**Kick-off memo: lightweight six-axis collaborative arm**

Technical colleges, university labs and small shops order from our catalogue. They ask for a robot arm that can work on a bench beside people and be taught from a pendant. We will offer a six-axis arm with its pick-and-place tool and a bought teach pendant. Plan for 300 a year.

What it must do:

- Carry a rated payload of 3 kg at a nominal reach of 850 mm, measured from the base axis to the wrist centre, and repeat within ±0.05 mm.
- Swing at least 300° at the base. The first three axes must reach 150°/s and the three wrist axes 300°/s.
- Hold its load in any position when power fails.
- Pick both flat sheets and small blocks of up to 0.5 kg without a tool change.
- Keep contact forces within ISO/TS 15066 when set up to work beside people.
- Survive workshop dust and splashes to IP54.
- Have no motor wiring outside the arm, where a learner could snag it.

What it must fit:

- Our benches have four M10 threads on a 264 × 234 mm rectangle. The standing base, with its plugs in, may cover 450 × 400 mm.
- Customers' own tools use the ISO 9409-1-50-4-M6 flange.
- Our existing servo cabinet feeds it at 220 V, for 2,450 W of motors in all. Compressed air comes at 6 bar.
- Two people must be able to lift the whole set, so arm, tool, pendant and anything it stands on stay under 50 kg together.

We are a machine builder with a small assembly bench. The volume does not carry permanent metal moulds or dies, and fitters work with hand tools and a press.

# The design

**What each joint has to hold**

I start with the arm stretched out level. I set the shoulder 90 mm in front of the base axis, the elbow 400 mm on, and the wrist centre 358 mm along a forearm offset by 35 mm. That gives 90 + 400 + √(35² + 358²) = 849.7 mm.

The tool carries its load off to one side, up to 204 mm from the wrist centre. I take 16 kg of moving arm at 0.4 m from the shoulder, 3 kg at 0.96 m and a 0.7 kg tool at 0.9 m. The shoulder (J2) then holds 63 + 28 + 6 = 97 Nm. The elbow (J3) holds about 33 Nm, roll and bend (J4, J5) about 7 Nm each, and the flange (J6) 3 × 9.81 × 0.116 = 3.4 Nm.

Repeatability decides the reducers. One arc-minute of play in a planetary gearbox is 0.25 mm at 850 mm, five times the allowance. I use strain wave units, each with a crossed roller bearing that also carries the next link.

| Joint | Unit, ratio | Rated / peak Nm | Motor | Speed |
|---|---|---|---|---|
| J1 | 25, 80:1 | 82 / 160 | 750 W | 225°/s |
| J2 | 32, 100:1 | 165 / 230 | 750 W | 180°/s |
| J3 | 20, 100:1 | 52 / 100 | 400 W | 225°/s |
| J4 | 17, 50:1 | 21 / 40 | 400 W | 360°/s |
| J5 | 14, 80:1 | 10 / 28 | 100 W | 360°/s |
| J6 | 14, 50:1 | 5.4 / 15 | 50 W | 600°/s |

The motors add up to 2,450 W. On J2 the motor can briefly give three times its rated 2.39 Nm. Even at 70% efficiency that is about 500 Nm at the joint, far above the reducer's peak, so the drivers must limit current. Every motor has a brake. The J2 brake holds 3.2 × 100 = 320 Nm and the J5 brake 0.32 × 80 = 26 Nm.

**A hole through the joints**

Twelve leads and tubes pass the base joint, and eight pass the elbow. A servo bolted in line with its reducer is the simplest drive, but its solid shaft fills the centre and pushes the wiring outside. I set the motors beside the joints on J1 to J5 and drive the input shafts by 1:1 toothed belts; those of J1 to J4 are hollow. The belt pull is small: J2's peak needs 230 / (100 × 0.7) = 3.3 Nm at the input, or 130 N at a 25.5 mm pitch radius. A 12 mm wide 5M belt takes that.

Each input shaft runs on a ball bearing on either side of the wave generator, so belt pull stays off the cam. The first bearing sits in a turned cartridge bolted to the reducer's hub. The second floats in a cap pressed into the next link. On J1 to J4 a thin aluminium sleeve guards the harness from the spinning shaft, with 0.5 mm of air between them. Its bore is 28 mm on J1 and J2 and 18 mm on J3 and J4. The shafts are 42CrMo4, tempered and ground. The pulleys, cartridges and caps are turned 6061.

J5 would like a hole too, but the 38 mm bearing cap of the smaller hollow set does not fit inside a size 14 reducer, whose bore is under 36 mm. I keep a solid 10 mm shaft there and hold the wrist in a fork. The two J6 leads go round the far cheek and through a hollow stub, which also carries a support bearing. Nothing electrical passes J6, so its motor sits in line inside the wrist.

The J3 motor lies low on the upper arm, 255 mm from the elbow. At 1.35 kg, that takes 3.4 Nm off the shoulder compared with a motor on the elbow axis.

**Links without dies**

The upper arm milled from solid needs a block of 542 × 164 × 158 mm, or 38 kg of aluminium. At 300 a year sand casting suits better: patterns and cores are affordable, and only seats, joint faces, bosses and holes are machined. The cast housings and covers are A356-T6. Sand asks for draft, mostly 1 to 2°, and 2 mm of stock on most machined faces. Walls are 4.5 mm on turret and upper arm, mostly 4 mm on the base and elbow, and 3 to 3.5 mm on covers.

An open trough twists easily and I do not want a screwed cover to carry load. The upper arm therefore has a cast fourth wall, 3.5 mm thick, under its cover, and two bulkheads. Under the base deck, a cone and eight ribs tie the J1 seat to the column. The J1 motor stands upright in a rear box, which keeps the base low.

**Where the axes end**

The harness must not wind up, so J1 to J4 have polyurethane-buffered stops just past their working ranges. J1 and J4 end at about ±171° and J2 at +138° and −92°. J3 ends at +143° and −141°; its short buffer halts the folded forearm before it reaches the J3 motor's pod.

A stalled J2 presses its forward buffer, 75 mm from the axis, with at most (230 + 97) / 0.075 = 4.4 kN. I thicken the turret where the buffers land. I estimate about 9 kN for a crash at full speed, which is near the casting's yield. The stress there has to be worked out before release, and the pads thickened or the buffers made taller if it passes yield.

**Two ways to pick**

One gripper will not lift a sheet lying flat, and a tool changer adds weight. I put a pneumatic gripper and two suction cups on one adapter, with the cups at 45°, so the wrist turns whichever is needed to the work. At 0.6 bar of vacuum a 24 mm cup holds 452 mm² × 0.06 N/mm² = 27 N. A 0.5 kg sheet weighs 5 N.

The gripper's valve is in the forearm. Its air comes through the joints, while the vacuum tube and the last stretch of the gripper tubes run outside.

A valve that sprang open in a power cut would drop the block. This one's spring shuts the gripper instead. A second coil would hold too, but it needs one more core through the joints, and the upper arm's power coupler has no pin left. The cups' valve sits in the cabinet, where there is room for two coils, and stays put without current.

**Building and servicing it**

Input sets, caps and motors are built up on the bench. The wrist goes into the fork, the forearm onto the elbow, the elbow onto the upper arm. The turret goes onto the base and then takes the arm. Motors slide on slotted plates to tension their belts. The harness goes in last, as two looms that part at couplers in the upper arm, and then the gasketed covers close, except the wrist's, which is already on.

The J1 and J3 belts slip over the parted plugs. For J2 or J4 the leads must be drawn back through that joint's sleeve. I accept this for the enclosed wiring.

The cast foot is bolted and dowelled to a 292 × 324 × 10 mm steel plate, which carries the bench's hole pattern.

**Against the brief**

- Payload 3 kg: met at rest on rated torque at every joint, with the load's centre at the cups; the closest is J5, about 7 of 10 Nm. Full acceleration is to be tested.
- Reach: met, 849.7 mm against a nominal 850.
- Repeatability: to be tested.
- Base swing: met, 340° against 300°.
- Speeds: met on ratings, 180°/s at the slowest main axis (150 asked) and 360°/s at the slowest wrist axis (300 asked). The fastest motor turns at 5,100 of its 6,000 rpm.
- Holding without power: the arm's pose is met on brake ratings. Without current the gripper's valve shuts it and the cups' valve stays put, so both keep their work while the air lasts. When the compressor stops too, the air runs out and the work falls, so that part is not met yet: the gripper's supply and the vacuum line each need a check valve, and the cups a release valve, as they would not let go behind theirs. How long these hold is to be tested.
- Sheets and blocks of 0.5 kg: met on force, with 27 N a cup, while the jaws need a friction of only 5 / (2 × 45) = 0.06; grip on real parts to be tested.
- ISO/TS 15066: not met yet, and to be tested. There are no joint torque sensors, so contact must be found from motor current, and the folding elbow can trap a hand. Pressure-sensing pads must line the upper arm where the forearm folds against it, and stop the arm before they are squashed flat. How thick they must be and how their leads pass J1 and J2 is still open, and J3's stops must move in to make room for them, which costs reach near the base.
- IP54: not met yet, and to be tested. Gaskets close the covers, and outer lip seals the seams of J1 to J4, whose 2 mm gaps would let splashes through to the reducers. On J2 and J3 the seal sits on a ring 1.5 mm high, turned on the face of the turret and of the upper arm. J5 and J6 need an outer seal too, and room for it has to be worked out: at J5 the wrist's face begins where the fork's cheek ends, and at J6 screw holes fill the reducer's face.
- Motor wiring inside: met, from the rear connectors on. Some air tubes remain outside.
- Bench threads and tool flange: met, M10 holes on 264 × 234 mm and four M6 on a 50 mm circle.
- Footprint: met, 394 × 324 mm with plugs in, within 450 × 400 mm.
- Supply: met, 220 V and 2,450 W; the gripper runs on 6 bar.
- Mass: met on estimate. My budget was 36.7 kg; the pieces, with pendant and plate, add up to about 42 kg of the 50 allowed, of which motors and reducers are 15.5 kg.
- No dies: met, the housings are sand cast.
- Hand tools and a press: not shown yet. The wave generators are pressed on warm, so the bench needs a heater, and a trial build has to show the rest.

Weak spots remain. After a full-speed crash into a J2 stop the arm must be inspected. J5 and J6 have no buffered stops, only software limits; what an overrun does to the fork and the J6 leads has to be worked out, and a J5 stop added if it harms them. An open gripper shuts when the current fails, with 45 N at each jaw, and work held from inside would fall unless the two tubes are swapped at the gripper. The pinch must be measured with the other contact forces. The gripper tubes pull taut near J6's ±360°, so a cell with this tool needs a tighter software limit.

The model that follows still lacks the pads and closer stops at the elbow, the outer seals of J5 and J6, the two check valves and the cups' release valve, and I won't release it without them.

design.py (build123d, millimetres) builds the pieces and their assembly, and ends with product, the parts list, where each made piece names the folder of its shop programs. Part 1 of 5:

FILE: design.py
"""Six-axis arm, 849.7 radius, 3 kg rated: cast links, belt-driven hollow strain wave joints, pick-and-place tool, pendant."""
from collections import namedtuple
from functools import cache
from math import acos, atan2, cos, degrees, hypot, pi, radians, sin, sqrt, tan

from build123d import *


# ---------------------------------------------------------------- skeleton and pose
PLATE_T = 10
SEAM_Z = 216  # J1 seam above the table
SHOULDER_X, SHOULDER_Z = 90, 365
ARM_LENGTH = 400
ELBOW_OFFSET, FORE_LENGTH = 35, 358
FLANGE_X = 83
POSE = {"J2": 20, "J3": 134, "J4": -3, "J5": 36, "J6": 25}  # from upright and straight
RANGE = {"J1": (-170, 170), "J2": (-90, 135), "J3": (-140, 140), "J4": (-170, 170), "J5": (-120, 120), "J6": (-360, 360)}

BASE = Pos(0, 0, PLATE_T)
TURRET = Pos(0, 0, SEAM_Z)
SIDE = Plane((SHOULDER_X, 0, SHOULDER_Z - SEAM_Z), (1, 0, 0), (0, -1, 0))  # in the turret, on J2
ARM = TURRET * SIDE.location * Rot(0, 0, 90 - POSE["J2"])
ELBOW = ARM * Pos(ARM_LENGTH, 0, 0) * Rot(0, 0, -POSE["J3"])
FORE = ELBOW * Pos(0, ELBOW_OFFSET, 0) * Rot(POSE["J4"], 0, 0)
WRIST = FORE * Pos(FORE_LENGTH, 0, 0) * Rot(0, 0, -POSE["J5"])
TOOL = WRIST * Rot(-POSE["J6"], 0, 0) * Plane((FLANGE_X, 0, 0), (0, 0, 1), (1, 0, 0)).location

# ---------------------------------------------------------------- shop sizes
WALL, LIGHT_WALL = 4.5, 4  # of the turret and the upper arm; of the links beyond the elbow
COVER_WALL, THICK_COVER_WALL = 3, 3.5
DRAFT, COVER_DRAFT = 1.5, 2
STOCK = 2  # on cast faces that are machined
SPOT = 1.5  # on bosses that are spot-faced
LEAD_IN = 0.5
EDGE, RIM_EDGE = 0.5, 0.3  # chamfers on cut edges that lie open to the hand, and beside a gasket
PLAY, PRESS, BEARING_PRESS, SLIP = 0.03, 0.02, 0.01, 0.02  # off spigots; in press fits; on tight bearing rings; on floating ones
RUBBER_GRIP, LIP = 0.3, 0.5  # rubber over its seat; a sealing lip past its running face
BORED = 100  # the largest seat that is bored; a larger one is milled, and has its own play
GASKET_T, GASKET_GAP, GASKET_W = 1, 0.8, 4  # free, fitted, wide
RIM_SCREW, RIM_INSET, RIM_SEAT, RIM_BORE, RIM_THREAD = 3, 4.5, 4, 6.6, 8.5
RIM_BOSS = 12  # how far a cover screw's boss hangs under the upper arm's rim
PITCH = {2.5: 0.45, 3: 0.5, 4: 0.7, 5: 0.8, 6: 1, 8: 1.25, 10: 1.5}
CLEAR = {2.5: 2.9, 3: 3.4, 4: 4.5, 5: 5.5, 6: 6.6, 8: 9, 10: 11}  # ISO 273
SLOT = {3: 3.6, 4: 4.8, 5: 5.8}  # ISO 273, coarse
HEAD = {2.5: 4.5, 3: 5.5, 4: 7, 5: 8.5, 6: 10, 10: 16}  # ISO 4762
KEY = {2.5: 2, 3: 2.5, 4: 3, 5: 4, 6: 5, 10: 8}
WASHER = {3: (3.2, 7, 0.5), 4: (4.3, 9, 0.8), 5: (5.3, 10, 1), 10: (10.5, 20, 2)}  # ISO 7089
SUNK_D = 6.8  # countersink for ISO 10642 M3
NARROW_SPOT_D, SPOT_D, DEEP_SPOT_D = 10.5, 11.5, 14  # spot faces inside the castings
ZERO_D, ZERO_DEPTH = 3, 3.5  # a hole on each side of every joint's seam takes the gauge that sets its zero
Buffer = namedtuple("Buffer", "d high stud length thread")  # its stud's thread and length, and how deep its seat is tapped
J2_BUFFER, J3_BUFFER, OVERRUN = Buffer(25, 12, 6, 8, 9.6), Buffer(15, 12, 4, 5, 6.2), 3  # degrees from a range's end to its buffer
J3_BACK_BUFFER, BACK_OVERRUN = J3_BUFFER._replace(high=4), 1  # short and early, so that it halts the folded forearm clear of the motor pod

# ---------------------------------------------------------------- drives, all
Reducer = namedtuple("Reducer", "size ring ring_pcd ring_screw screw_length hub hub_pcd hub_screw count length proud mouth grams")
SIZE_32 = Reducer(32, 142, 132, 5, 35, 110, 100, 5, 12, 42, 16, 84, (1250, 1250, 450))  # hollow hat units with a crossed roller bearing
SIZE_25 = Reducer(25, 110, 102, 4, 30, 85, 77, 4, 12, 34, 12, 64, (560, 570, 180))
SIZE_20 = Reducer(20, 90, 84, 3, 25, 70, 62, 3, 12, 29, 10, 52, (330, 350, 130))
SIZE_17 = Reducer(17, 80, 74, 3, 25, 60, 54, 3, 12, 27, 8, 43, (220, 250, 90))
SIZE_14 = Reducer(14, 70, 64, 3, 22, 50, 44, 3, 8, 23.5, 7, 36, (150, 200, 60))
COMPACT_14 = Reducer(14, 63, 56, 2.5, 20, 48, 42, 3, 8, 22, 3, 35, (130, 170, 50))  # as wide as the tool flange, its ring screws sunk
RING_SINK, HUB_THREAD, GREASE_PLUG = 4, 12, (-45, 19)
CAM_Z, CAM_HUB, END_HUB = 6, 0.8, (14, 2)  # the wave generator: its face, its hub toward the second bearing, and the blind hub on J6
ORING_CORD, ORING_DEPTH = 1.5, 1.15

Motor = namedtuple("Motor", "frame length pilot pcd screw flange shaft shaft_length key rotor")
MOTOR_750 = Motor(80, 128, 70, 90, 5, 8, 19, 35, 6, (44, 48))  # 80, 60 and 40 servo frames, with brake and encoder
MOTOR_400 = Motor(60, 118, 50, 70, 4, 6, 14, 30, 5, (32, 46))
MOTOR_100 = Motor(40, 100, 30, 45, 3, 5, 8, 25, 3, (20, 36))
MOTOR_50 = Motor(40, 92, 30, 45, 3, 5, 8, 25, 3, (20, 24))
POWER_PLUG, SMALL_PLUG = (10, 12, 14), (7, 9, 14)  # high, wide, long; both pass the cable sleeves
LEAD_GLANDS = [(-23.5, y, -78) for y in (-5, 5)]  # the J6 motor has flying leads, which leave it forward

# A coupler is a latched plug and socket on a screwed foot. Each pair is one for signals and one for power, of another size, so that they cannot be crossed.
Coupler = namedtuple("Coupler", "long wide high foot")
MOTOR_COUPLERS, TRUNK_COUPLERS = (Coupler(18, 8, 8, (-13, 0)), Coupler(24, 12, 8, (-16, 0))), (Coupler(26, 14, 12, (0, 11)), Coupler(30, 18, 14, (0, -13)))
COUPLER_FOOT, COUPLER_LEAD, AIR_UNION = 1.5, 5.5, (9, 28)  # the foot's thickness; the height of a motor's lead; across and long

# An input shaft's second bearing floats beyond the wave generator, in a cap that is pressed into the next link and holds a lip seal.
# The cable sleeve is carried at both ends: its head is pressed into the cap, and its far end slides in a steady bearing in the driven pulley.
# That pulley overhangs the belt, to take the bearing's circlip. A cap's plug is larger than its hole by its press.
Cap = namedtuple("Cap", "bearing outer width seal body plug press sleeve length head steady steady_outer overhang", defaults=[0] * 6)
LARGE_CAP, MEDIUM_CAP, SMALL_CAP = Cap(6707, 44, 5, 42, 50, 36, 0.06, 30, 93, 16, 6706, 37, 2.5), Cap(6705, 32, 4, 32, 38, 28, 0.05, 20, 73, 8, 6704, 27, 1), Cap(6800, 19, 5, 0, 25, 10, 0.03)
CAP_FLOAT, CAP_SEAL_W, CAP_PLUG, CAP_LIP, SLEEVE_WALL, SLEEVE_PRESS, STEADY_W = 0.5, 4, 6, 2, 1, 0.04, 4

# An input set, along the joint's axis from the reducer's hub face, the belt on the minus side. Its key is wide, long, and sunk so deep.
# The wave generator is warmed and pressed onto a seat that is larger than its bore by cam_press, and that fit carries its torque and thrust.
Input = namedtuple("Input", "shaft outer width bore collar seal spigot land end cam cam_press teeth pitch belt pulley_hub face plate cap set_screw key")
LARGE = Input(35, 47, 7, 31, 38, 50, 58, -11, -21, 14, 0.04, 32, 5, 12, 7, -29, 8, LARGE_CAP, 4, (2, 12, 1.2))  # 6807 bearing, HTD 5M
MEDIUM = Input(25, 37, 7, 21, 28, 38, 44, -11, -21, 10, 0.03, 24, 5, 9, 6, -28, 6, MEDIUM_CAP, 3, (2, 8, 1.2))  # 6805 bearing, HTD 5M
SMALL = Input(10, 19, 5, 0, 12, 22, 36, -1.5, -9.5, 8, 0.02, 24, 3, 6, 4.5, -14.5, 5, SMALL_CAP, 3, (3, 10, 1.8))  # 6800 bearing, HTD 3M
TOOTH = {5: (0.57, 2.15, 3.2, 0.48), 3: (0.38, 1.3, 1.9, 0.26)}  # HTD: pitch line above the tips, groove depth, groove width, tip radius
BELT_BACK = {5: 1.6, 3: 1.2}
CARTRIDGE_FLANGE, CARTRIDGE_PILOT, SEAL_W = 6, 2.5, 5
HUB_PIN, PIN_ROOM = (3, 14), 0.2  # stands out of both faces of a cartridge's flange, and clocks reducer and link; its room in the reducer, which the pilot centres
CLIP = {47: (48.2, 1.5, 2.3), 37: (38.2, 1.5, 2.3), 27: (27.8, 1.2, 1.75), 19: (19.6, 1, 1.75)}  # rings without lugs, type SB: groove, thickness, width
CLIP_PLAY, CLIP_LAND = 0.1, 0.9  # beside a ring in its groove; between the groove and a pulley's end
PULLEY_RIM, PULLEY_HOLE, PULLEY_HOLES = 2.3, 8, 6  # the large motor pulleys are drilled lighter
EDGE_BUSH = (0.8, 5, 7)  # wall, depth
GROMMET = {LARGE: (40, 26), MEDIUM: (30, 20)}  # hole in the motor plate, bore round the harness
SET_SCREW = {4: 8, 3: 6}
SLOT_TRAVEL = 4
POST_AF, POST_SPOT_D, POST_THREAD = {4: 10, 5: 14}, {4: 12, 5: 17}, 12  # thick aluminium posts lead the motors' heat into the castings

# hub: the hub face in the link before, x toward the motor. ring: the same face in the link after. On J6 the two links change places.
Drive = namedtuple("Drive", "reducer input motor ratio hub ring deck centres motor_z")
J2_BELT, J3_BELT, J3_TURN, J4_BELT = -123, 1.5, 40, 24
J3_PLATE_TURN = J3_TURN + J3_BELT  # from the belt's line
J1 = Drive(SIZE_25, LARGE, MOTOR_750, 80, Plane((0, 0, 193), (-1, 0, 0), (0, 0, 1)), Plane.XY.offset(193 + PLATE_T - SEAM_Z), 9, 110, -58)
J2 = Drive(SIZE_32, LARGE, MOTOR_750, 100, Plane(SIDE.location * Pos(0, 0, 54) * Rot(0, 0, J2_BELT)), Plane.XY.offset(54), 9, 70, -58)
J3 = Drive(SIZE_20, MEDIUM, MOTOR_400, 100, Plane((ARM_LENGTH, 0, 68), (*polar(-1, J3_BELT), 0), (0, 0, -1)), Plane((0, 0, 68), (1, 0, 0), (0, 0, -1)), 8, 255, -16)
J4 = Drive(SIZE_17, MEDIUM, MOTOR_400, 50, Plane((94, ELBOW_OFFSET, 0), (0, -cos(radians(J4_BELT)), -sin(radians(J4_BELT))), (1, 0, 0)), Plane.YZ.offset(94), 8, 55, -48)
J5 = Drive(SIZE_14, SMALL, MOTOR_100, 80, Plane((FORE_LENGTH, 0, 50.5), (-1, 0, 0), (0, 0, -1)), Plane((0, 0, 50.5), (1, 0, 0), (0, 0, -1)), 5.5, 126, -1)
J6 = Drive(COMPACT_14, SMALL, MOTOR_50, 50, Plane((0, 0, -14), (1, 0, 0), (0, 0, -1)), Plane((69, 0, 0), (0, 1, 0), (-1, 0, 0)), 0, 0, 29.5)
DRIVES = {"J1": J1, "J2": J2, "J3": J3, "J4": J4, "J5": J5, "J6": J6}


def polar(r, angle, at=(0, 0)):
    return at[0] + r * cos(radians(angle)), at[1] + r * sin(radians(angle))


def circle_of(pcd, count, first=None, at=(0, 0)):
    """Points on a bolt circle, straddling the axes unless the first angle is given."""
    return [polar(pcd / 2, (180 / count if first is None else first) + 360 * k / count, at) for k in range(count)]


def both_sides(*points):
    return [(x, s * y) for x, y in points for s in (1, -1)]


def swung(items, angle, at):
    """Points or circles, turned by an angle and set at a place."""
    return [(*polar(y, angle + 90, polar(x, angle, at)), *rest) for x, y, *rest in items]


def radial(plane, r, angle, z):
    """A place on a round wall about a plane's axis, z out of the wall."""
    return Plane(plane.location * Rot(0, 0, angle) * Plane((r, 0, z), (0, 1, 0), (1, 0, 0)).location)


def tangents(circles):
    """An outline is a chain of circles (x, y, r), anticlockwise, r below zero for a hollow. Gives the outward normal's angle on the line that leaves each."""
    return [atan2(b[1] - a[1], b[0] - a[0]) - acos((a[2] - b[2]) / hypot(b[0] - a[0], b[1] - a[1])) for a, b in zip(circles, circles[1:] + circles[:1])]


def inset(circles, by):
    return [(x, y, r - by) for x, y, r in circles]


def arcs_of(circles):
    """Start, middle and end of each arc of an outline."""
    normals, arcs = tangents(circles), []
    for (x, y, r), a, b in zip(circles, normals[-1:] + normals[:-1], normals):
        sweep = (b - a) % (2 * pi) if r > 0 else -((a - b) % (2 * pi))
        arcs.append([polar(r, degrees(a + sweep * f), (x, y)) for f in (0, 0.5, 1)])
    return arcs


def on_rim(circle, angle):
    """A cover screw on a round part of an outline."""
    return polar(circle[2] - RIM_INSET, angle, circle[:2])


def on_flank(circles, k, x):
    """A cover screw at x, on the line that leaves circle k."""
    arcs = arcs_of(inset(circles, RIM_INSET))
    (x0, y0), (x1, y1) = arcs[k][2], arcs[(k + 1) % len(arcs)][0]
    return x, y0 + (y1 - y0) * (x - x0) / (x1 - x0)


def feet(couplers, places, turn=0):
    """The screws of couplers at their places."""
    return [swung([coupler.foot], turn, at)[0] for coupler, at in zip(couplers, places)]


def oblong(x0, x1, y0, y1, r):
    return [(x1 - r, y0 + r, r), (x1 - r, y1 - r, r), (x0 + r, y1 - r, r), (x0 + r, y0 + r, r)]


def barrel(y0, y1, z0, z1, r, lean=0.7):
    """A rounded section whose flanks lean away from the parting at z = 0."""
    return [(y1 - r, 0, r), (y1 - r - lean, z1 - r, r), (y0 + r + lean, z1 - r, r), (y0 + r, 0, r), (y0 + r + lean, z0 + r, r), (y1 - r - lean, z0 + r, r)]


# ---------------------------------------------------------------- base
PLATE_SIZE, PLATE_HOLES = (292, 324), both_sides((-132, 117), (132, 117))
PLATE_RIM = oblong(-PLATE_SIZE[0] / 2, PLATE_SIZE[0] / 2, -PLATE_SIZE[1] / 2, PLATE_SIZE[1] / 2, 5)
FOOT_SIDE, FOOT_T, FOOT_SEAT, FOOT_SPOT = 200, 15, 13.5, 22
FOOT_BOLTS = both_sides((-85, 85), (85, 85))  # four M10 on a 170 square
FOOT_DOWELS, DOWEL_D, DOWEL_DEPTH = both_sides((88, 60)), 6, 8
DOWEL_SLOT = [(FOOT_DOWELS[1][0], FOOT_DOWELS[1][1] + y, (DOWEL_D + PLAY) / 2) for y in (-1, 1)]
EARTH_AT, LUG_T, LUG_BARREL = (61, 86), 1, (4.2, 17)  # protective earth, M5 on a bare spot face; its barrel's height and end
BOX_TOP, BOX_REAR, BOX_HALF, COLUMN_R = 190, -180, 68, 89.5
BASE_PLAN = [(0, 0, COLUMN_R), (-66, BOX_HALF + 20, -20), (BOX_REAR + 8, BOX_HALF - 10, 10), (BOX_REAR + 8, 10 - BOX_HALF, 10), (-66, -BOX_HALF - 20, -20)]
BASE_DRAFT = 1.1
REAR_WALL, TOP_WALL, BASE_WALL = 8, 4, 4
DECK_WALL, DECK_R, DECK_RIBS, RIB_T, RIB_FROM, RIB_Z = 6.5, 76, 8, 4, 47, 167  # under the J1 deck: a cone from the pad, and ribs out to the column and to a beam across the box
BOTTOM = [(0, 0, 90.5), (-66, 88, -19), (-166, 58, 11), (-166, -58, 11), (-66, -88, -19)]  # rebate for the bottom cover
BOTTOM_SINK, BOTTOM_T, LEDGE = 5, 2, (5, 9)  # the ledge's width and height
BOTTOM_SCREWS = both_sides(on_rim(BOTTOM[0], 35), on_rim(BOTTOM[0], 105), on_flank(BOTTOM, 1, -160))
COLLAR_R, COLLAR_BORE, COLLAR_TOP = 87.5, 156, 204
BASE_SEAL, SEAL_T, SEAL_SPIGOT = (164, 173), 2, 1.5
TURRET_SEAL, ARM_SEAL, SEAL_RING = (144, 153), (91, 100), 2  # of J2 and J3, each on a ring of this thickness that stands on the link's face
LUG_TIP, LUG_TOP = 111.5, 203
BASE_LUG = [(-84, 0, 3.2), (-103.5, 8.3, -2), (3 - LUG_TIP, 13, 3), (3 - LUG_TIP, -13, 3), (-103.5, -8.3, -2)]  # the J1 stop: a wedge that meets the dog's buffers flat, and a head that stiffens it
REAR = Plane((BOX_REAR, 0, 0), (0, -1, 0), (-1, 0, 0))
WINDOW = oblong(-51, 51, 10, 178, 9)
REAR_PLATE, REAR_PLATE_T = oblong(-65, 65, 2, 187, 4), 3
REAR_SCREWS = [(x, z) for z in (12, 94, 176) for x in (-58, 58)]
SOCKETS, SHELLS = [(31, 87), (31, 27)], (28, 24)  # power and signal, whose plugs cannot be swapped
SOCKET_SCREWS = {shell: both_sides((-half, half), (half, half)) for shell in SHELLS for half in [shell / 2 + 1.5]}
PANEL_SCREWS = [(x + u, y + v) for (x, y), shell in zip(SOCKETS, SHELLS) for u, v in SOCKET_SCREWS[shell]]
# The sockets go through the plate, and take a second plug inside, whose outlet leads past the J1 motor
INNER_THREAD, INNER_Z = {shell: shell - 8 for shell in SHELLS}, (-6, -11)
OUTLET, OUTLET_SIZE = Plane(Pos(0, 0, -17) * Rot(0, 131, 0)), (19, 12)
STUD_AT, TOOTHED_WASHER = (31, 117), (5.3, 10, 0.6)  # the plate's own protective earth, M5
AIR_INLET = (-28, 22)
BOARD_AT, BOARD_SIZE, BOARD_T, BOARD_HOLES, STANDOFF = (0, 148), (84, 40), 1.6, both_sides((-37.5, 15.5), (37.5, 15.5)), (4.2, 10)
BOARD_INPUTS, BOARD_OUTPUT = [(28, -9), (28, 9)], (-8, -9)
BATTERY_AT, BATTERY, BATTERY_SCREWS = (-20, 80), (29, 14.5, 51), [(-23, 0), (23, 0)]  # two AA lithium cells
STRAP_T, STRAP_W, STRAP_R, STRAP_LENGTH, STRAP_HEIGHT = 1, 16, 1, 58, BATTERY[1] + 2
BATTERY_PAD = (17, 14, 3)  # foam, squeezed by a third
J1_POSTS, J1_POST_LENGTH = both_sides((145, 49), (95, 49)), 40
POST_TOP = J1.motor_z + LARGE.plate + J1_POST_LENGTH
J1_PLATE = [(148, -51, 8), (148, 51, 8), (74, 51, 8), (44, 46, -20), (0, 0, 27), (44, -46, -20), (74, -51, 8)]  # its tongue holds the harness

# ---------------------------------------------------------------- turret
TURRET_R, CREASE_Y = 88, 57
TURRET_ROWS = [(-STOCK, -88.4, 88.2), (8, -87, 87), (33, -75, 80), (72, -47, 69), (106, -20, 63), (150, 16, 60)]  # height, rear, half width
SCOOP = [(46, 90), (52, 97), (70, 104), (95, 108)]  # distance from the middle, radius about J2
BARREL_R, TURRET_FAR = 78, 88
BULGE_NEAR, BARREL_DRAFT = 37.5, 1.2
TURRET_SIDE = [(0, 0, BARREL_R), (99.5, -27.5, 25), (99.5, 27.5, 25), (70, 77, -25)]  # about J2, x toward the motor
TURRET_RIM = inset(TURRET_SIDE, 2)
TURRET_SCREWS = [on_rim(TURRET_RIM[0], a) for a in (90, 158, 202, 270)] + [on_rim(TURRET_RIM[1], -45), on_rim(TURRET_RIM[2], 45)]
MIDDLE, TURRET_NEAR = J2.hub.offset(-J2.ring.origin.Z), J2.ring.origin.Z - CARTRIDGE_FLANGE  # the parting, about J2; the face toward the arm
TURRET_COVER_H = 50
TURRET_FLOOR = 29
ZERO_LUG = (-99, 5, 4, 21)  # tip, half width, from, to
FRONT_LUG = (91, 9, 7)  # tip and angle about J2, half width
SLOPE_SCREWS = [(0, 88), (-25, 32)]  # y and z of the screws that close two threads for a cable bracket
DOG_SEAT, DOG_TIP, DOG_HALF, DOG_Z, DOG_STEP, DOG_W = 87, 103, 20, (-12, 24), 90, 12  # its finger is DOG_W wide
DOG_TONGUE, DOG_POCKET, DOG_PAD, DOG_SCREWS = oblong(-18.5, 18.5, 5, 20, 4.5), 5, 70, [(-12.5, 12.5), (12.5, 12.5)]  # the tongue takes the blow
DOG_FACE, DOG_SINK, DOG_BUFFER = Plane.YZ.offset(DOG_SEAT), 6.5, (12, 9, 4)
J2_POSTS, J2_POST_LENGTH = both_sides((42, 47), (-44.5, 44.5)), 35
J2_PLATE = [(98, -28, 12), (98, 28, 12), (71, 76, -32), (42, 47, 8), (0, 90, -50), (-44.5, 44.5, 8), (-84, 0, -50), (-44.5, -44.5, 8), (0, -90, -50), (42, -47, 8), (71, -76, -32)]

# ---------------------------------------------------------------- upper arm
ARM_RIM_Z, ARM_BACK_Z, ARM_HUB_Z, ARM_HUB_R = 115, 75, 50, 79
ARM_RIM = [(0, 0, 82), (77, -144, -80), (329, -143, -90), (ARM_LENGTH - 2, -1, 62), (360, 159.5, -100), (63, 128.5, -60)]
ARM_STATIONS = (80, 150, 238, 318)
ARM_SCREWS = [on_rim(ARM_RIM[0], a) for a in (90, 180, 270)] + [on_rim(ARM_RIM[3], a) for a in (90, 0, -90)] + [on_flank(ARM_RIM, k, x) for k in (1, 4) for x in ARM_STATIONS]
TIP_SCREW = on_rim(ARM_RIM[3], 0)  # its boss runs down to the floor, behind the J3 zero hole
ARM_COVER_H, ARM_BEVEL = 27, 22
J3_MOTOR_AT = polar(-J3.centres, J3_BELT, (ARM_LENGTH, 0))  # the motor and its pod turn one flat side to the folded forearm
POD_FLANK, POD_PAD, POD_OVERRUN, POD_BUFFER_Y = 45, 9, 2, 8  # the J2 stop backward: a buffer on this flank, which is so thick, meets the turret's slope
POD_FRONT, POD_END, POD_FOOT, POD_WALL = [(22, -24, 16), (36, -7, 17), (36, 7, 17), (24, 24, 16)], -43, 4, 3.5
POD = swung(POD_FRONT + [(20 - POD_FLANK, y, 20) for y in (20, -20)], -J3_TURN, J3_MOTOR_AT)
POD_ROOM = swung(inset(POD_FRONT, POD_WALL) + [(12.5 + POD_PAD - POD_FLANK, y, 12.5) for y in (24, -24)], -J3_TURN, J3_MOTOR_AT)
FOLD, FOLD_Z, FOLD_DRAFT = [(208, 69, 10), (237, 49, 10), (260, 51, 10), (283, 73, 10)], 86, 25  # a dent in the back edge, in which the folded forearm rolls
LID_T = 3.5  # a fourth wall under the cover closes the section against twist
J2_WELL, J3_WELL = (-2.5, 149), 78  # its openings over the joints
MOTOR_BAY = swung([(3, -43, 11), (25, -25, 9), (36, -7, 13), (36, 7, 13), (12, 43, 11), (-12, 43, 11), (-25, 25, 9), (-25, -25, 9), (-12, -43, 11)], -J3_TURN, J3_MOTOR_AT)  # and over the motor
BAY_EARS, BAY_BEAD = [(122, -55), (165, 47)], 3.5  # the wall is doubled where that opening nears the rim
BULKHEADS, BULKHEAD_T, BELT_WINDOW = (203, 351), 4, oblong(-28, 22, 93, ARM_RIM_Z - LID_T + 1, 3)  # they keep the box square
HORN, HORN_AT, HORN_END = Plane(Rot(0, 0, 19) * Pos(51, -75)), 22, 9  # the J2 stop forward, x out of the pad that its buffer meets; how far the buffer and the horn's end are from the turret's middle
HORN_PLAN = [(15, -9.5, 3), (32, -17, -12), (63, -11, 2.5), (33, 13, -12), (15, 9.5, 3)]  # a tee, whose web carries the blow to the pod's corner
HORN_TIE = [(23, 3, 6), (5, 22, 7)]  # a low rib from its root to the hub
J3_STOP_R, J3_STOP_Z, J3_STOP_HALF, J3_STOP_TIP = 66.5, 65, 6, 75  # the elbow's lug swings between two buffers on the arm's back
J3_SLOTS = swung([(-12, 43), (-3, -43), *both_sides((12, 43))], J3_PLATE_TURN, (J3.centres, 0))
J3_PLATE = swung([(12, -43, 9), (25, -25, 7), (25, 25, 7), (12, 43, 9), (-12, 43, 9), (-25, 25, 7), (-25, -25, 7), (-3, -43, 9)], J3_PLATE_TURN, (J3.centres, 0))
GUARD_SCREWS, GUARD_T = [(96, 34), (90, -34), (238, 19)], 3
GUARD = [(238, -10, 6), (238, 19, 6), (126, 49, -24), (96, 34, 6), (90, -34, 6), (108, -33, -8), (124, -36, 5), (151, -36, 5), (166, -27, -8)]
GUARD_HOLE, HARNESS_CLIPS, HARNESS_Z = 20, [(96, 19), (222, 19)], 127
J3_COUPLERS_AT, TRUNK_BREAK = [(145, -24), (140, -35.5)], 292  # the J3 motor's couplers lie on the guard; the trunk is parted between the guard and the elbow
TRUNK_COUPLERS_AT = [(TRUNK_BREAK, 14), (TRUNK_BREAK, -16)]
J3_COUPLER_SCREWS, TRUNK_SCREWS = feet(MOTOR_COUPLERS, J3_COUPLERS_AT), feet(TRUNK_COUPLERS, TRUNK_COUPLERS_AT)
GUIDE_D, GUIDE_HUB, GUIDE_THROAT, GUIDE_FLARE = 97, 40, 17, 9  # it covers the J3 pulley, and its throat, narrower than the sleeve, keeps the leads off that edge
GUIDE_HOLES = [swung([(-40, HARNESS_CLIPS[0][1])], 120 * k, (0, 0))[0] for k in range(3)]  # the first screw also holds a clip
GUIDE_SCREWS = swung(GUIDE_HOLES, 0, (ARM_LENGTH, 0))
ARM_FLOOR, ARM_TOP = J2.ring.origin.Z + J2.reducer.length, ARM_RIM_Z + STOCK
TIES_X, TIES_Z, TIE_LIFT = (134, 327), 106, 10
J3_STOPS = [(Plane(Pos(ARM_LENGTH, 0) * Rot(0, 0, s * (RANGE["J3"][1] + overrun))), s, buffer) for s, overrun, buffer in ((1, BACK_OVERRUN, J3_BACK_BUFFER), (-1, OVERRUN, J3_BUFFER))]  # backward, forward
J2_BUFFERS = [Plane(HORN.location * Pos(J2_BUFFER.high, 0, HORN_AT) * Rot(0, -90 - DRAFT, 0)),
              Plane(Pos(*J3_MOTOR_AT, ARM_BACK_Z + 1) * Rot(0, 0, -J3_TURN) * Pos(-POD_FLANK, POD_BUFFER_Y) * Rot(0, -90 - DRAFT, 0) * Pos(-ARM_BACK_Z - 1, 0))]
J3_BUFFERS = [Plane(stop.location * Pos(J3_STOP_R, s * (J3_STOP_HALF + buffer.high), J3_STOP_Z) * Rot(s * (90 + DRAFT), 0, 0)) for stop, s, buffer in J3_STOPS]
# Where the J2 buffers land, the turret's wall is thickened: by a pad under the barrel, and inside its slope
FRONT_PAD, FRONT_PAD_PLAN = Plane(SIDE.location * Rot(0, 0, 90 - RANGE["J2"][1] - OVERRUN) * HORN.location * Pos(HORN_AT * tan(radians(DRAFT)), 0)), oblong(-16, 0, -15, 15, 2.5)
SLOPE_PAD, SLOPE_PAD_SIZE = Plane(SIDE.location * Rot(0, 0, 90 - RANGE["J2"][0] + POD_OVERRUN) * J2_BUFFERS[1].location * Pos(0, 0, J2_BUFFER.high)), (32, 10)

# ---------------------------------------------------------------- elbow
ELBOW_REAR, ELBOW_FRONT, NECK_R = -55, 86, 48
ELBOW_BODY = [(35, 0, 54), (-25, 24, 28), (-38, 0, 18), (-33, -43, 22), (26, -32, 28)]  # across the forearm's axis
ELBOW_TAIL = [(35, 0, 47), (-26, 20, 27), (-38, 0, 18), (-33, -43, 22), (24, -31, 28)]
ELBOW_NOSE = [(35, 0, NECK_R), (-21, 4, 21), (-27, 0, 16), (-20, -28, 22), (20, -24, 26)]
ELBOW_ROWS = [(ELBOW_REAR - STOCK, ELBOW_TAIL), (-25, ELBOW_BODY), (56, ELBOW_BODY), (74, ELBOW_NOSE), (ELBOW_FRONT + 2 * STOCK, ELBOW_NOSE)]
ELBOW_BOSS_R, ELBOW_BOSS_Z, ELBOW_FLOOR = 52, 72, 7
ELBOW_TAIL_PLANE, ELBOW_SEAL = Plane.YZ.offset(ELBOW_REAR), (84, 95)
ELBOW_SCREWS = [on_rim(ELBOW_TAIL[0], -25), on_rim(ELBOW_TAIL[0], 60), on_rim(ELBOW_TAIL[1], 150), on_rim(ELBOW_TAIL[3], -90), on_rim(ELBOW_TAIL[4], -60)]
ELBOW_CROWN, ELBOW_CAP_H = [(16, -6, 30), (-22, 4, 22), (-32, -4, 15), (-28, -36, 19), (8, -30, 22)], 24
J4_POSTS, J4_POST_LENGTH = [polar(35.5, a) for a in (65, 180, 295)], 28
J4_PLATE = [*[(*polar(27, a - J4_BELT, (J4.centres, 0)), 11) for a in (-45, 45, 135)], (*J4_POSTS[0], 6.5), (-35.5, 0, 6.5), (*J4_POSTS[2], 6.5)]
# The J4 stop is screwed on from outside: a block on the elbow's nose carries two buffers, which a dog on the neck meets flat, a degree past the range
J4_STOP_TURN, J4_STOP_HALF = -18, 180 - RANGE["J4"][1] - 1
BLOCK_SEAT = Plane((ELBOW_FRONT, ELBOW_OFFSET, 0), (0, *polar(-1, J4_STOP_TURN)), (1, 0, 0))
BLOCK_SCREWS, BLOCK_FOOT, BLOCK_H = [polar(64, a) for a in (13, 22.5, 32)], 5, 17
BLOCK_PLAN = [(52.3, -3, 3), (63.5, -1, 4.5), (*BLOCK_SCREWS[0], 7), (*BLOCK_SCREWS[2], 7)]
FIN_T, FIN_TIP, FIN_X, FIN_SEAT = 5, 58, 97.5, 44
FIN_FOOT, FIN_FOOT_T, FIN_SCREWS = oblong(-13, 13, -5, 5, 3.2), 3, [(-8, 0), (8, 0)]
BLADE = [(r, 0, r * sin(radians(J4_STOP_HALF)) - FIN_T / 2 - DOG_BUFFER[2]) for r in (51, 63.5)]

# ---------------------------------------------------------------- forearm
NECK_FROM, NECK_GROOVE, NECK_STEP, NECK_WAIST, NECK_FLANGE, FORE_REAR = 88, 95, 107, 88, 127, 134
NECK_PLATE, NECK_SCREWS = oblong(-44, 44, -49, 49, 9), both_sides((-35, 40), (35, 40))
NECK_SPIGOT, NECK_PILOT, NECK_RECESS, NECK_PORTS = 60, 2, (86, 3), (110, 2.5, (70, 130))
NECK_BLANK, NECK_HOLE, NECK_HOLLOW = 128, MEDIUM_CAP.plug, (52, 8)
FIN_FACE = radial(Plane.YZ, FIN_SEAT, J4_STOP_TURN, FIN_X)  # the floor of the pocket whose ends take the blow on the J4 dog
FORE_HALF, FORE_RIM_Z, WRIST_R, FORE_COVER_X = 48, 60, 35.5, 140


def fore_outline(rear):
    return [(rear + 6, 6 - FORE_HALF, 6), (270, 150 - FORE_HALF, 150), (FORE_LENGTH, 0, WRIST_R), (270, FORE_HALF - 150, 150), (rear + 6, FORE_HALF - 6, 6)]


FORE_RIM = fore_outline(FORE_COVER_X)
FORE_SCREWS = both_sides(on_rim(FORE_RIM[4], 135), on_flank(FORE_RIM, 3, 256), on_flank(FORE_RIM, 2, 345)) + [on_rim(FORE_RIM[2], 0)]
FORE_CROWN, FORE_COVER_H = [(168, -17, 8), (270, 115, 140), (FORE_LENGTH - 1, 0, 17), (270, -115, 140), (168, 17, 8)], 21
FORK_ROOT, FORK_INSIDE, FORK_OUTSIDE, FORK_SEAT, STUB_SEAT = 280, 51, 57, 54, 46
FORE_WEB, FORE_FRONT_WALL = (44.5, 48.5), 8
BLISTER = (160, 198, 23, 68)  # from, to, half width, top
AIR_PORTS, AIR_PORT_D = [(57, 11), (57, -11)], 8
VALVE_X, VALVE_SCREWS, VALVE_WINDOW = 172, [(172, -29), (172, 36)], oblong(165, 179, -23, 30, 6)
VALVE_PORTS, VALVE_H = {"lead": -17, "supply": -7.5, "exhaust": 2, "open": 14, "close": 25}, 13
FORK_WALL, SILENCER_AT = Plane.YZ.offset(FORK_ROOT), (30, -38)  # the valve's exhaust leaves between the cheeks
FORE_CLIP_AT, FORE_CLIP_Z, FORE_CLIP_THREAD = (200, -19), 9, 9.5  # a pillar under the web carries the harness's clamp
FORE_CLIP_BORE, FORE_CLIP_REACH, FORE_CLIP_T = 10, 14, 2  # its lining squeezes the six leads that pass
FORE_CLIP_EYE = (FORE_CLIP_AT[1] - FORE_CLIP_REACH, FORE_CLIP_Z - FORE_CLIP_T - FORE_CLIP_BORE / 2)
J6_COUPLERS_AT = both_sides((300, 7))  # on the far cheek
J6_COUPLER_SCREWS = feet(MOTOR_COUPLERS, J6_COUPLERS_AT, 180)
J5_WINDOW = oblong(208, 263, -23, 23, 6)
J5_SLOTS = both_sides((J5.centres - 12, 30), (J5.centres + 12, 30))
J5_PLATE = oblong(J5.centres - 22, J5.centres + 22, -36, 36, 5)
J5_FLANGE, J5_PILOT = 53, 4.5
STUB_FLANGE, STUB_PILOT, STUB_SHOULDER, STUB_BORE, STUB_SCREWS = (44, 4), 26, 23, 16, circle_of(35, 4)
SUPPORT, SUPPORT_FLOAT = (20, 32, 7), 1  # 6804-2RS bearing, whose inner ring slides on the stub
FORE_TOP, FORE_LEAN, BLISTER_FACE = FORE_RIM_Z + STOCK, FORE_RIM_Z * tan(radians(BASE_DRAFT)), Plane.YZ.offset(BLISTER[1])
J5_SEAT, J5_BOSS = J5.hub.origin.Z + J5.deck, J5.hub.origin.Z - J5.motor_z
WRIST_CLIP, CLIP_Z, CLIP_LIFT, CLIP_EYE, CLIP_THREAD = 65, 54, 8, 12, 6.8  # the tubes' guide, about J5
CHEEK_R = WRIST_R + FORE_LEAN - CLIP_Z * tan(radians(BASE_DRAFT))
CLIP_SEAT, CLIP_FOOT = radial(Plane((FORE_LENGTH, 0, 0)), CHEEK_R, WRIST_CLIP, CLIP_Z), CLIP_LIFT - CLIP_EYE / 2
WEB_BOSSES = VALVE_SCREWS + [(FORE_LENGTH - x, y) for x, y in J5_SLOTS]

# ---------------------------------------------------------------- wrist
WRIST_REAR, WRIST_NOSE, WRIST_SIDE = -47, 42, 47
WRIST_BOSS_R = 38.5  # round the J5 reducer, behind the near cheek
WRIST_TAIL, WRIST_SNOUT = barrel(-34, 41, -35, 28, 20), barrel(-33, 33, -33, 33, 31.5)
WRIST_ROWS = [(WRIST_REAR - STOCK, WRIST_TAIL), (-20, barrel(-41, 46, -35, 29, 22)), (0, barrel(-42, 44, -35, 31, 25)), (28, WRIST_SNOUT), (WRIST_NOSE + STOCK, WRIST_SNOUT)]
WRIST_THROAT = barrel(-22.7, 22.7, -22.5, 22.5, 7)
WRIST_ROOM = [(WRIST_REAR - STOCK, barrel(-29.5, 36.5, -30.5, 22.5, 15.5)), (-20, barrel(-36, 41, -30.5, 22.5, 17)), (0, barrel(-36, 38, -30.5, 22.5, 18)), (28, WRIST_THROAT), (WRIST_NOSE + STOCK, WRIST_THROAT)]
WRIST_SCREWS = [on_rim(WRIST_TAIL[k], a) for k, a in ((1, 30), (2, 170), (4, 215), (5, -35))]
WRIST_CAP_H, WRIST_TAIL_PLANE = 21, Plane.YZ.offset(WRIST_REAR)
NOSE_Z = J6.ring.origin.X - WRIST_NOSE  # the wrist's nose along the J6 axis
ADAPTER_D, ADAPTER_PILOT, SUPPORT_LIP = 65, 50, 28
SEAT_PADDING = 7  # stock in the J5 reducer's seat, through which the risers feed the root of its wall
SUPPORT_ROOM = 62  # the boss of the support bearing is cored so wide
PILOT_EDGE, PILOT_HOLE = 0.3, 3.2  # the motor's screws pass the pilot clear, and take their threads in the flange
FLANGE_D, FLANGE_T, FLANGE_PCD, FLANGE_RECESS, FLANGE_PIN = 63, 14, 50, (31.5, 6), 6  # ISO 9409-1-50-4-M6
FLANGE_BOLTS, PIN_AT = circle_of(FLANGE_PCD, 4), [(0, FLANGE_PCD / 2)]
FLANGE_SINK, FLANGE_POCKET = 4, (18, 3)  # the pocket clears the J6 motor's end screw
FLANGE_NOTCH, FLANGE_NOTCH_AT = (4, 5), FLANGE_D / 2 + 1  # the J6 zero, beside the pin

# ---------------------------------------------------------------- zero holes
J4_AXIS = Plane((0, ELBOW_OFFSET, 0), (0, 1, 0), (1, 0, 0))
ZEROS = {"base": [radial(Plane.XY, LUG_TIP, 180, 197)],
         "turret": [radial(Plane.XY, -ZERO_LUG[0], 180, 12), radial(SIDE, *FRONT_LUG[:2], 0)],
         "upper arm": [radial(Plane.XY, ARM_HUB_R - 1, FRONT_LUG[1] - 90, 58), radial(Plane.XY, ARM_LENGTH + 59.5, 0, 92)],
         "elbow": [radial(Plane.XY, J3_STOP_TIP, 0, J3_STOP_Z), radial(J4_AXIS, NECK_R, -60, 82)],
         "neck": [radial(Plane.YZ, NECK_R, -60, 101)],
         "forearm": [radial(Plane((FORE_LENGTH, 0, 0)), WRIST_R, -60, -54)],
         "wrist": [radial(Plane.XY, WRIST_R + 0.5, -60, -42), radial(Plane.YZ, 33, 180, 36)]}

# ---------------------------------------------------------------- motor plates
Plate = namedtuple("Plate", "rim slots screw hole turn windows", defaults=[()])
PLATES = {"J1": Plate(J1_PLATE, J1_POSTS, 5, GROMMET[LARGE][0], 0, [oblong(27, 66, -19, 19, 5)]), "J2": Plate(J2_PLATE, J2_POSTS, 5, GROMMET[LARGE][0], 0), "J3": Plate(J3_PLATE, J3_SLOTS, 4, 0, J3_PLATE_TURN),
          "J4": Plate(J4_PLATE, J4_POSTS, 4, GROMMET[MEDIUM][0], -J4_BELT), "J5": Plate(J5_PLATE, J5_SLOTS, 3, 0, 0)}

# ---------------------------------------------------------------- tool
TOOL_TOP, TOOL_SLOPE, TOOL_H = (-24, 28, -36, 26), 19, 24  # x and y of the adapter's top; height of its slopes; height
TOOL_SPIGOT, TOOL_SINK = (31.45, 3), 11
TOOL_HOLLOW, TOOL_FLOOR = 35, 3  # lightens the adapter from below
TOOL_POCKET, SPARE_SEAT, SPARE_THREAD = ((8, 36), 16, 16), Plane((30, TOOL_TOP[3] + 10.5, 10.5), (1, 0, 0), (0, 1, -1)), 7.2  # in the free slope: a pocket's place, size and depth, and a screw
CUPS = Plane(Rot(0, 45, 0))  # z along the suction stems
BRACKET_X = TOOL_TOP[1] / sqrt(2)
BRACKET, BRACKET_Z = (6, 28), (23, 97)
BRACKET_SEAT = Plane(CUPS.location * Plane.YZ.offset(BRACKET_X).location)
BRACKET_SCREWS = [(y, z) for z in (29, 41) for y in (-8, 8)]
BAR, BAR_SCREWS, BAR_SLOT, STEM_Y = (22, 184, 5), [(0, -6), (0, 6)], (32, 80, 8.5), 56
BAR_PLACE = CUPS.location * Pos(BRACKET_X + BRACKET[0] / 2, 0, BRACKET_Z[1])
GRIPPER_AT, GRIPPER, GRIPPER_SCREWS = (0, -42), (22, 44, 30), [(-16, 11), (16, 11)]  # it stands between the tool screws, which a key reaches past it
GRIPPER_PLACE, GRIPPER_PORTS = Pos(*GRIPPER_AT, TOOL_H), [(5, -11), (-5, -11)]
JAW_Y, JAW_STROKE, FINGER_T, FINGER_SCREWS = 12, 5, 6, [(12, 36), (12, 43)]
FINGER_PATH, FINGER_W, KNEE_D = [(12, 39.5), (40, 39.5), (46, 60), (32, 76)], 8, 11
KNEE = FINGER_PATH[2]  # the tip is clamped to the finger here, and set to the work
FINGER_TIP = [(*KNEE, KNEE_D / 2), (*FINGER_PATH[3], FINGER_W / 2)]

# ---------------------------------------------------------------- pendant
PENDANT = Pos(28, -228, 112.8) * Rot(0, 0, 4) * Rot(66, 0, 0) * Rot(0, 0, 5)
PENDANT_RIM = [(0, -400, -301), (73, -89, 16), (15, 0, 120), (66, 92, 22), (0, -180, 298), (-66, 92, 22), (-15, 0, 120), (-73, -89, 16)]
HANDLE, HANDLE_GAP, HANDLE_W = [(-51.3, -100, 14), (35, -86, 14), (42, -56, 6), (-58, -56, 6)], [(-38, -76, 13), (24, -71, 8)], 36  # it stands on this
PENDANT_FACE = [(0, -400, -309), (79, -85, 9), (15, 0, 108), (98, 67, 6), (-98, 67, 6), (-15, 0, 108), (-79, -85, 9)]  # it lies inside a raised rim
PENDANT_LIP, PENDANT_LAMPS, PENDANT_GLAND = 1.5, [(-101, y) for y in (-40, -49, -58)], Plane((82, -87, -18), z_dir=(*polar(1, -34), -0.3))
GRIP_ENDS = [(s * x, y) for s in (1, -1) for x, y in ((107, 66), (102, -72))]  # seams across the rim
SCREEN, KNOB_AT, STOP_AT, KEY_PITCH = (0, 22, 150, 92), (0, 92), (60, 92), (17.5, 15.5)


# ================================================================ features
UP = (Align.CENTER, Align.CENTER, Align.MIN)
ORIGIN = ((0, 0),)


def outline(circles, plane=Plane.XY, z=0):
    """The face inside an outline."""
    arcs = arcs_of(circles)
    edges = [e for arc, after in zip(arcs, arcs[1:] + arcs[:1]) for e in (Edge.make_three_point_arc(*arc), Edge.make_line(arc[2], after[0]))]
    return plane.offset(z) * Face(Wire(edges))


def polygon(points, plane=Plane.XY, z=0):
    return plane.offset(z) * Face(Wire.make_polygon(points))


def slab(circles, z0, z1, plane=Plane.XY, mode=Mode.ADD):
    extrude(outline(circles, plane, z0), z1 - z0, plane.z_dir, mode=mode)


def bore(plane, d, z0, z1, at=ORIGIN, mode=Mode.SUBTRACT):
    with Locations(plane), Locations(*[(x, y, min(z0, z1)) for x, y in at]):
        Cylinder(d / 2, abs(z1 - z0), align=UP, mode=mode)


def boss(plane, d, tip, root, at=ORIGIN, mode=Mode.ADD, draft=DRAFT):
    """Drafted round bosses, d across at the tip."""
    grown = d / 2 + abs(root - tip) * tan(radians(draft))
    with Locations(plane), Locations(*[(x, y, min(tip, root)) for x, y in at]):
        Cone(*((grown, d / 2) if root < tip else (d / 2, grown)), abs(root - tip), align=UP, mode=mode)


def spin(profile, plane=Plane.XY, at=ORIGIN, mode=Mode.ADD):
    """Revolves a profile of (diameter, z)."""
    shape = Solid.revolve(polygon([(d / 2, z) for d, z in profile], Plane.XZ), 360, Axis.Z)
    add([plane.location * Pos(x, y) * shape for x, y in at], mode=mode)


def pilot_depth(d):
    return 1.5 * PITCH[d] + 0.3


def tapped(plane, d, z0, z1, at=ORIGIN):
    """Threads from z0 to z1, with the tap drill's hole and point beyond."""
    way, core = (1 if z1 > z0 else -1), d - PITCH[d]
    end = z1 + way * pilot_depth(d)
    spin([(0, z0), (d, z0), (d, z1), (core, z1), (core, end), (0, end + way * core / 2 * tan(radians(20)))], plane, at, Mode.SUBTRACT)


def zero_holes(link):
    for plane in ZEROS[link]:
        spin([(0, 1), (ZERO_D, 1), (ZERO_D, -ZERO_DEPTH), (0, -ZERO_DEPTH - ZERO_D / 2 * tan(radians(31)))], plane, mode=Mode.SUBTRACT)


def seat(plane, d, mouth, floor):
    """A fitting bore with its lead-in."""
    way = 1 if floor > mouth else -1
    spin([(0, mouth), (d + 2 * LEAD_IN, mouth), (d, mouth + way * LEAD_IN), (d, floor), (0, floor)], plane, mode=Mode.SUBTRACT)


def rim_edges(part, z):
    """The outer edges of the faces that are cut at height z."""
    return [edge for face in part.faces().filter_by(Plane.XY).filter_by_position(Axis.Z, z - 0.01, z + 0.01) for edge in face.outer_wire().edges()]

def countersunk(plane, z0, z1, at):
    way, hole = (1 if z1 > z0 else -1), CLEAR[3]
    spin([(0, z0), (SUNK_D, z0), (hole, z0 + way * (SUNK_D - hole) / 2), (hole, z1), (0, z1)], plane, at, Mode.SUBTRACT)


def slots(points, d, z0, z1):
    with BuildSketch(Plane.XY.offset(z0)) as sketch:
        with Locations(*points):
            SlotCenterToCenter(SLOT_TRAVEL, d)
    extrude(sketch.sketch, z1 - z0, mode=Mode.SUBTRACT)


def tapered(levels, plane=Plane.XY, blends=()):
    """A solid through outlines at heights (z, outline), straight between them; blends: (z, radius) of rounded edges."""
    with BuildPart() as part:
        loft([outline(circles, z=z) for z, circles in levels], ruled=True)
        for z, radius in blends:
            fillet(part.edges().filter_by(lambda e: abs((e @ 0).Z - z) + abs((e @ 1).Z - z) < 1e-4), radius)
    return plane.location * part.part


def drafted(circles, wide, narrow, plane=Plane.XY, blend=0, draft=DRAFT):
    """An outline at height wide, drawn in to height narrow."""
    return tapered([(wide, circles), (narrow, inset(circles, abs(narrow - wide) * tan(radians(draft))))], plane, [(narrow, blend)] if blend else ())


def parted(circles, z0, z1, plane=Plane.XY, draft=DRAFT):
    """An outline on the parting at z = 0, drawn in to both sides."""
    return tapered([(z, inset(circles, abs(z) * tan(radians(draft)))) for z in (z0, 0, z1)], plane)


def flowing(rows, step=6):
    """A smooth solid along X through outlines (x, outline), easing from each to the next."""
    count, faces = round((rows[-1][0] - rows[0][0]) / step), []
    for k in range(count + 1):
        x = rows[0][0] + (rows[-1][0] - rows[0][0]) * k / count
        (x0, a), (x1, b) = next(pair for pair in zip(rows, rows[1:]) if x <= pair[1][0] + 1e-6)
        f = (1 - cos(pi * (x - x0) / (x1 - x0))) / 2
        faces.append(outline([tuple(u + (v - u) * f for u, v in zip(p, q)) for p, q in zip(a, b)], Plane.YZ, x))
    return Solid.make_loft([f.outer_wire() for f in faces])


def ring_holes(drive):
    return circle_of(drive.reducer.ring_pcd, drive.reducer.count)


def hub_holes(drive):
    return circle_of(drive.reducer.hub_pcd, drive.reducer.count)


def pin_hole(drive):
    return [(drive.reducer.hub_pcd / 2, 0)]


def motor_holes(motor, x=0, turn=0):
    return circle_of(motor.pcd, 4, 45 + turn, (x, 0))


def ring_head(reducer):
    """Where the ring screws' heads bear."""
    return reducer.proud + RING_SINK * (reducer is COMPACT_14)


def ring_thread(reducer):
    """How deep the next link is tapped for the ring screws."""
    return reducer.screw_length - reducer.length + ring_head(reducer) + 1.6 * PITCH[reducer.ring_screw]


def seat_d(reducer):
    """A reducer's ring is h7, and its seat H7."""
    return reducer.ring + PLAY * (reducer.ring > BORED)


def deck_z(drive):
    """The two faces of the wall that carries a cartridge."""
    return -CARTRIDGE_FLANGE, -CARTRIDGE_FLANGE - drive.deck


def deck(drive, posts=(), post_screw=5, spot=SPOT_D):
    """Seat of a bearing cartridge: bore, holes for its pin and screws, and spot faces behind."""
    outer, inner = deck_z(drive)
    seat(drive.hub, drive.input.spigot, outer, inner - SPOT - 1)
    bore(drive.hub, HUB_PIN[0] + PLAY, outer, inner - SPOT - 1, pin_hole(drive))
    bore(drive.hub, CLEAR[drive.reducer.hub_screw], outer, inner, hub_holes(drive))
    bore(drive.hub, spot, inner, inner - SPOT - 1, hub_holes(drive))
    if posts:
        bore(drive.hub, CLEAR[post_screw], outer, inner, posts)
        bore(drive.hub, POST_SPOT_D[post_screw], inner, inner - SPOT - 1, posts)


def seal_face(drive, spigot, across):
    """Faces a link round a joint, and leaves the ring that holds the outer seal."""
    face, hole = deck_z(drive)[0], spigot - 2 * SEAL_RING
    top = face + SEAL_SPIGOT
    spin([(0, face), (hole, face), (hole, top), (spigot, top), (spigot, face), (across, face), (across, 0), (0, 0)], drive.hub, mode=Mode.SUBTRACT)


def ring_seat(drive, mouth, through):
    """Seat of a reducer's ring in the next link, and of the bearing cap in its floor."""
    reducer, floor = drive.reducer, drive.reducer.length
    seat(drive.ring, seat_d(reducer), mouth, floor)
    tapped(drive.ring, reducer.ring_screw, floor, floor + ring_thread(reducer), ring_holes(drive))
    seat(drive.ring, drive.input.cap.plug, floor, floor + through)


# ================================================================ covers and gaskets
Cover = namedtuple("Cover", "rim crown bevel height lip blend screws seat wall", defaults=[RIM_SEAT, COVER_WALL])
ARM_COVER = Cover(ARM_RIM, inset(ARM_RIM, ARM_BEVEL), ARM_BEVEL, ARM_COVER_H, 6, 14, ARM_SCREWS, wall=THICK_COVER_WALL)
FORE_COVER = Cover(FORE_RIM, FORE_CROWN, 22, FORE_COVER_H, 5, 9, FORE_SCREWS)


def mirrored(cover):
    """A cover that faces the minus side of its link's plane."""
    flip = lambda circles: [(x, -y, r) for x, y, r in reversed(circles)]
    return cover._replace(rim=flip(cover.rim), crown=flip(cover.crown), screws=[(x, -y) for x, y in cover.screws])


TURRET_COVER = mirrored(Cover(TURRET_RIM, inset(TURRET_RIM, 9), 9, TURRET_COVER_H, 26, 9, TURRET_SCREWS, 22))
ELBOW_CAP = mirrored(Cover(ELBOW_TAIL, ELBOW_CROWN, 17, ELBOW_CAP_H, 7, 7, ELBOW_SCREWS, wall=THICK_COVER_WALL))
WRIST_CAP = mirrored(Cover(WRIST_TAIL, inset(WRIST_TAIL, 9), 9, WRIST_CAP_H, 8, 8, WRIST_SCREWS))


def cover_wall(cover, z, wall=0):
    return z, inset(cover.rim, wall + z * tan(radians(COVER_DRAFT)))


def cover_skin(cover):
    """A cover's outside as cast: a lip, a bevel and a flat crown, with stock on its rim."""
    return tapered([cover_wall(cover, -STOCK), cover_wall(cover, cover.lip), (cover.height, cover.crown)], blends=[(cover.height, cover.blend)])


def cover_room(cover):
    """Its inside, with a boss for each screw."""
    slope, top = atan2(cover.height - cover.lip, cover.bevel), cover.height - cover.wall
    knee = cover.lip - cover.wall * tan((pi / 2 - slope) / 2)
    with BuildPart() as part:
        add(tapered([cover_wall(cover, -STOCK, cover.wall), cover_wall(cover, knee, cover.wall), (top, inset(cover.crown, cover.wall * tan(slope / 2)))], blends=[(top, cover.blend - cover.wall), (knee, 3)]))
        boss(Plane.XY, RIM_BORE + 5, -STOCK - 1, cover.height, cover.screws, Mode.SUBTRACT)
    return part.part


def notches(cover):
    """Each screw, and the angle at which its notch runs out of the rim."""
    rim = outline(cover.rim).outer_wire()
    return [((x, y), degrees(atan2(p.Y - y, p.X - x))) for x, y in cover.screws for p in [rim.closest_points((x, y, 0))[0]]]


def cover_piece(cover):
    with BuildPart() as part:
        add(cover_skin(cover))
        add(cover_room(cover), mode=Mode.SUBTRACT)
        split(bisect_by=Plane.XY)
        bore(Plane.XY, CLEAR[RIM_SCREW], 0, cover.seat, cover.screws)
        for screw, angle in notches(cover):
            slab([(*screw, RIM_BORE / 2), (*polar(2 * RIM_INSET, angle, screw), RIM_BORE / 2)], cover.seat, cover.height, mode=Mode.SUBTRACT)
    return part.part


def gasket_face(rim, screws, screw=RIM_SCREW, window=None):
    with BuildSketch() as opening:
        add(outline(window or inset(rim, GASKET_W + 0.3)))
        with Locations(*screws):
            Circle(CLEAR[screw] / 2 + 2.4, mode=Mode.SUBTRACT)
    with BuildSketch() as sketch:
        add(outline(inset(rim, 0.3)))
        add(opening.sketch, mode=Mode.SUBTRACT)
        with Locations(*screws):
            Circle(CLEAR[screw] / 2, mode=Mode.SUBTRACT)
    return sketch.sketch.face()


def sheet_piece(face, thickness):
    with BuildPart() as part:
        extrude(face, thickness, (0, 0, 1))
    return part.part


def make_upper_arm_cover():
    return cover_piece(ARM_COVER)


def make_forearm_cover():
    return cover_piece(FORE_COVER)


def make_turret_cover():
    return cover_piece(TURRET_COVER)


def make_elbow_cap():
    return cover_piece(ELBOW_CAP)


def make_wrist_cap():
    return cover_piece(WRIST_CAP)


def make_upper_arm_gasket():
    return sheet_piece(gasket_face(ARM_COVER.rim, ARM_COVER.screws), GASKET_T)


def make_forearm_gasket():
    return sheet_piece(gasket_face(FORE_COVER.rim, FORE_COVER.screws), GASKET_T)


def make_turret_gasket():
    return sheet_piece(gasket_face(TURRET_COVER.rim, TURRET_COVER.screws), GASKET_T)


def make_elbow_gasket():
    return sheet_piece(gasket_face(ELBOW_CAP.rim, ELBOW_CAP.screws), GASKET_T)


def make_wrist_gasket():
    return sheet_piece(gasket_face(WRIST_CAP.rim, WRIST_CAP.screws), GASKET_T)


def make_bottom_gasket():
    return sheet_piece(gasket_face(BOTTOM, BOTTOM_SCREWS), GASKET_T)


def make_connector_gasket():
    return sheet_piece(gasket_face(REAR_PLATE, REAR_SCREWS, 4, inset(WINDOW, -1)), GASKET_T)


# ================================================================ base
def base_plan(z, wall=0):
    return inset(BASE_PLAN, wall - (BOX_TOP - z) * tan(radians(BASE_DRAFT)))


@cache
def base_skin():
    with BuildPart() as part:
        add(tapered([(-STOCK, base_plan(-STOCK)), (BOX_TOP, BASE_PLAN)], blends=[(BOX_TOP, 1.5)]))
        add(drafted(oblong(-FOOT_SIDE / 2, FOOT_SIDE / 2, -FOOT_SIDE / 2, FOOT_SIDE / 2, 14), -STOCK, FOOT_T, blend=1.5))
        boss(Plane.XY, 2 * COLLAR_R - 1, COLLAR_TOP + SEAL_SPIGOT + STOCK, BOX_TOP - 1)
        add(drafted(BASE_LUG, BOX_TOP - 1, LUG_TOP, draft=BASE_DRAFT))
        boss(Plane.XY, COLLAR_BORE, BOX_TOP, COLLAR_TOP + SEAL_SPIGOT + STOCK, mode=Mode.SUBTRACT, draft=3)
    return part.part


@cache
def deck_ribs():
    """The column's wall runs on as a beam across the box, and a cone and ribs tie the J1 pad to both."""
    pad, top, wall = J1.hub.origin.Z + deck_z(J1)[1] - SPOT, BOX_TOP - 1, COLUMN_R - BASE_WALL
    with BuildPart() as part:
        spin([(0, pad), (J1.reducer.hub + 10, pad), (2 * DECK_R, BOX_TOP - DECK_WALL), (2 * wall - 4, pad + 2), (2 * wall - 2, RIB_Z), (2 * COLUMN_R - 2, RIB_Z), (2 * COLUMN_R, pad + 5), (2 * COLUMN_R + 12, top), (0, top)])
        with PolarLocations(0, DECK_RIBS, 180 / DECK_RIBS):
            add(tapered([(RIB_Z + 1, [(RIB_FROM + 9, 0, RIB_T / 2), (wall, 0, RIB_T / 2)]), (top - 4, [(RIB_FROM + 1, 0, RIB_T / 2 + 0.7), (wall, 0, RIB_T / 2 + 0.7)])]))
    return part.part


@cache
def base_room():
    ceiling = BOX_TOP - TOP_WALL
    with BuildPart() as ledge:
        slab(inset(BOTTOM, -2), -STOCK, LEDGE[1])
        slab(inset(BOTTOM, LEDGE[0]), -STOCK, LEDGE[1], mode=Mode.SUBTRACT)
    with BuildPart() as part:
        add(tapered([(-STOCK, base_plan(-STOCK, BASE_WALL)), (ceiling, base_plan(ceiling, BASE_WALL))], blends=[(ceiling, 4)]))
        split(bisect_by=Plane.YZ.offset(BOX_REAR + REAR_WALL))
        rear = part.faces().sort_by(Axis.X)[0]
        fillet(rear.edges().sort_by(Axis.Z)[1:], 3)
        add(deck_ribs(), mode=Mode.SUBTRACT)
        boss(J1.hub, POST_SPOT_D[5] + 1, POST_TOP - SPOT, 0, J1_POSTS, Mode.SUBTRACT, 20)
        add(ledge.part, mode=Mode.SUBTRACT)
        boss(Plane.XY, 9.6, -STOCK, 18, BOTTOM_SCREWS, Mode.SUBTRACT)
    return part.part
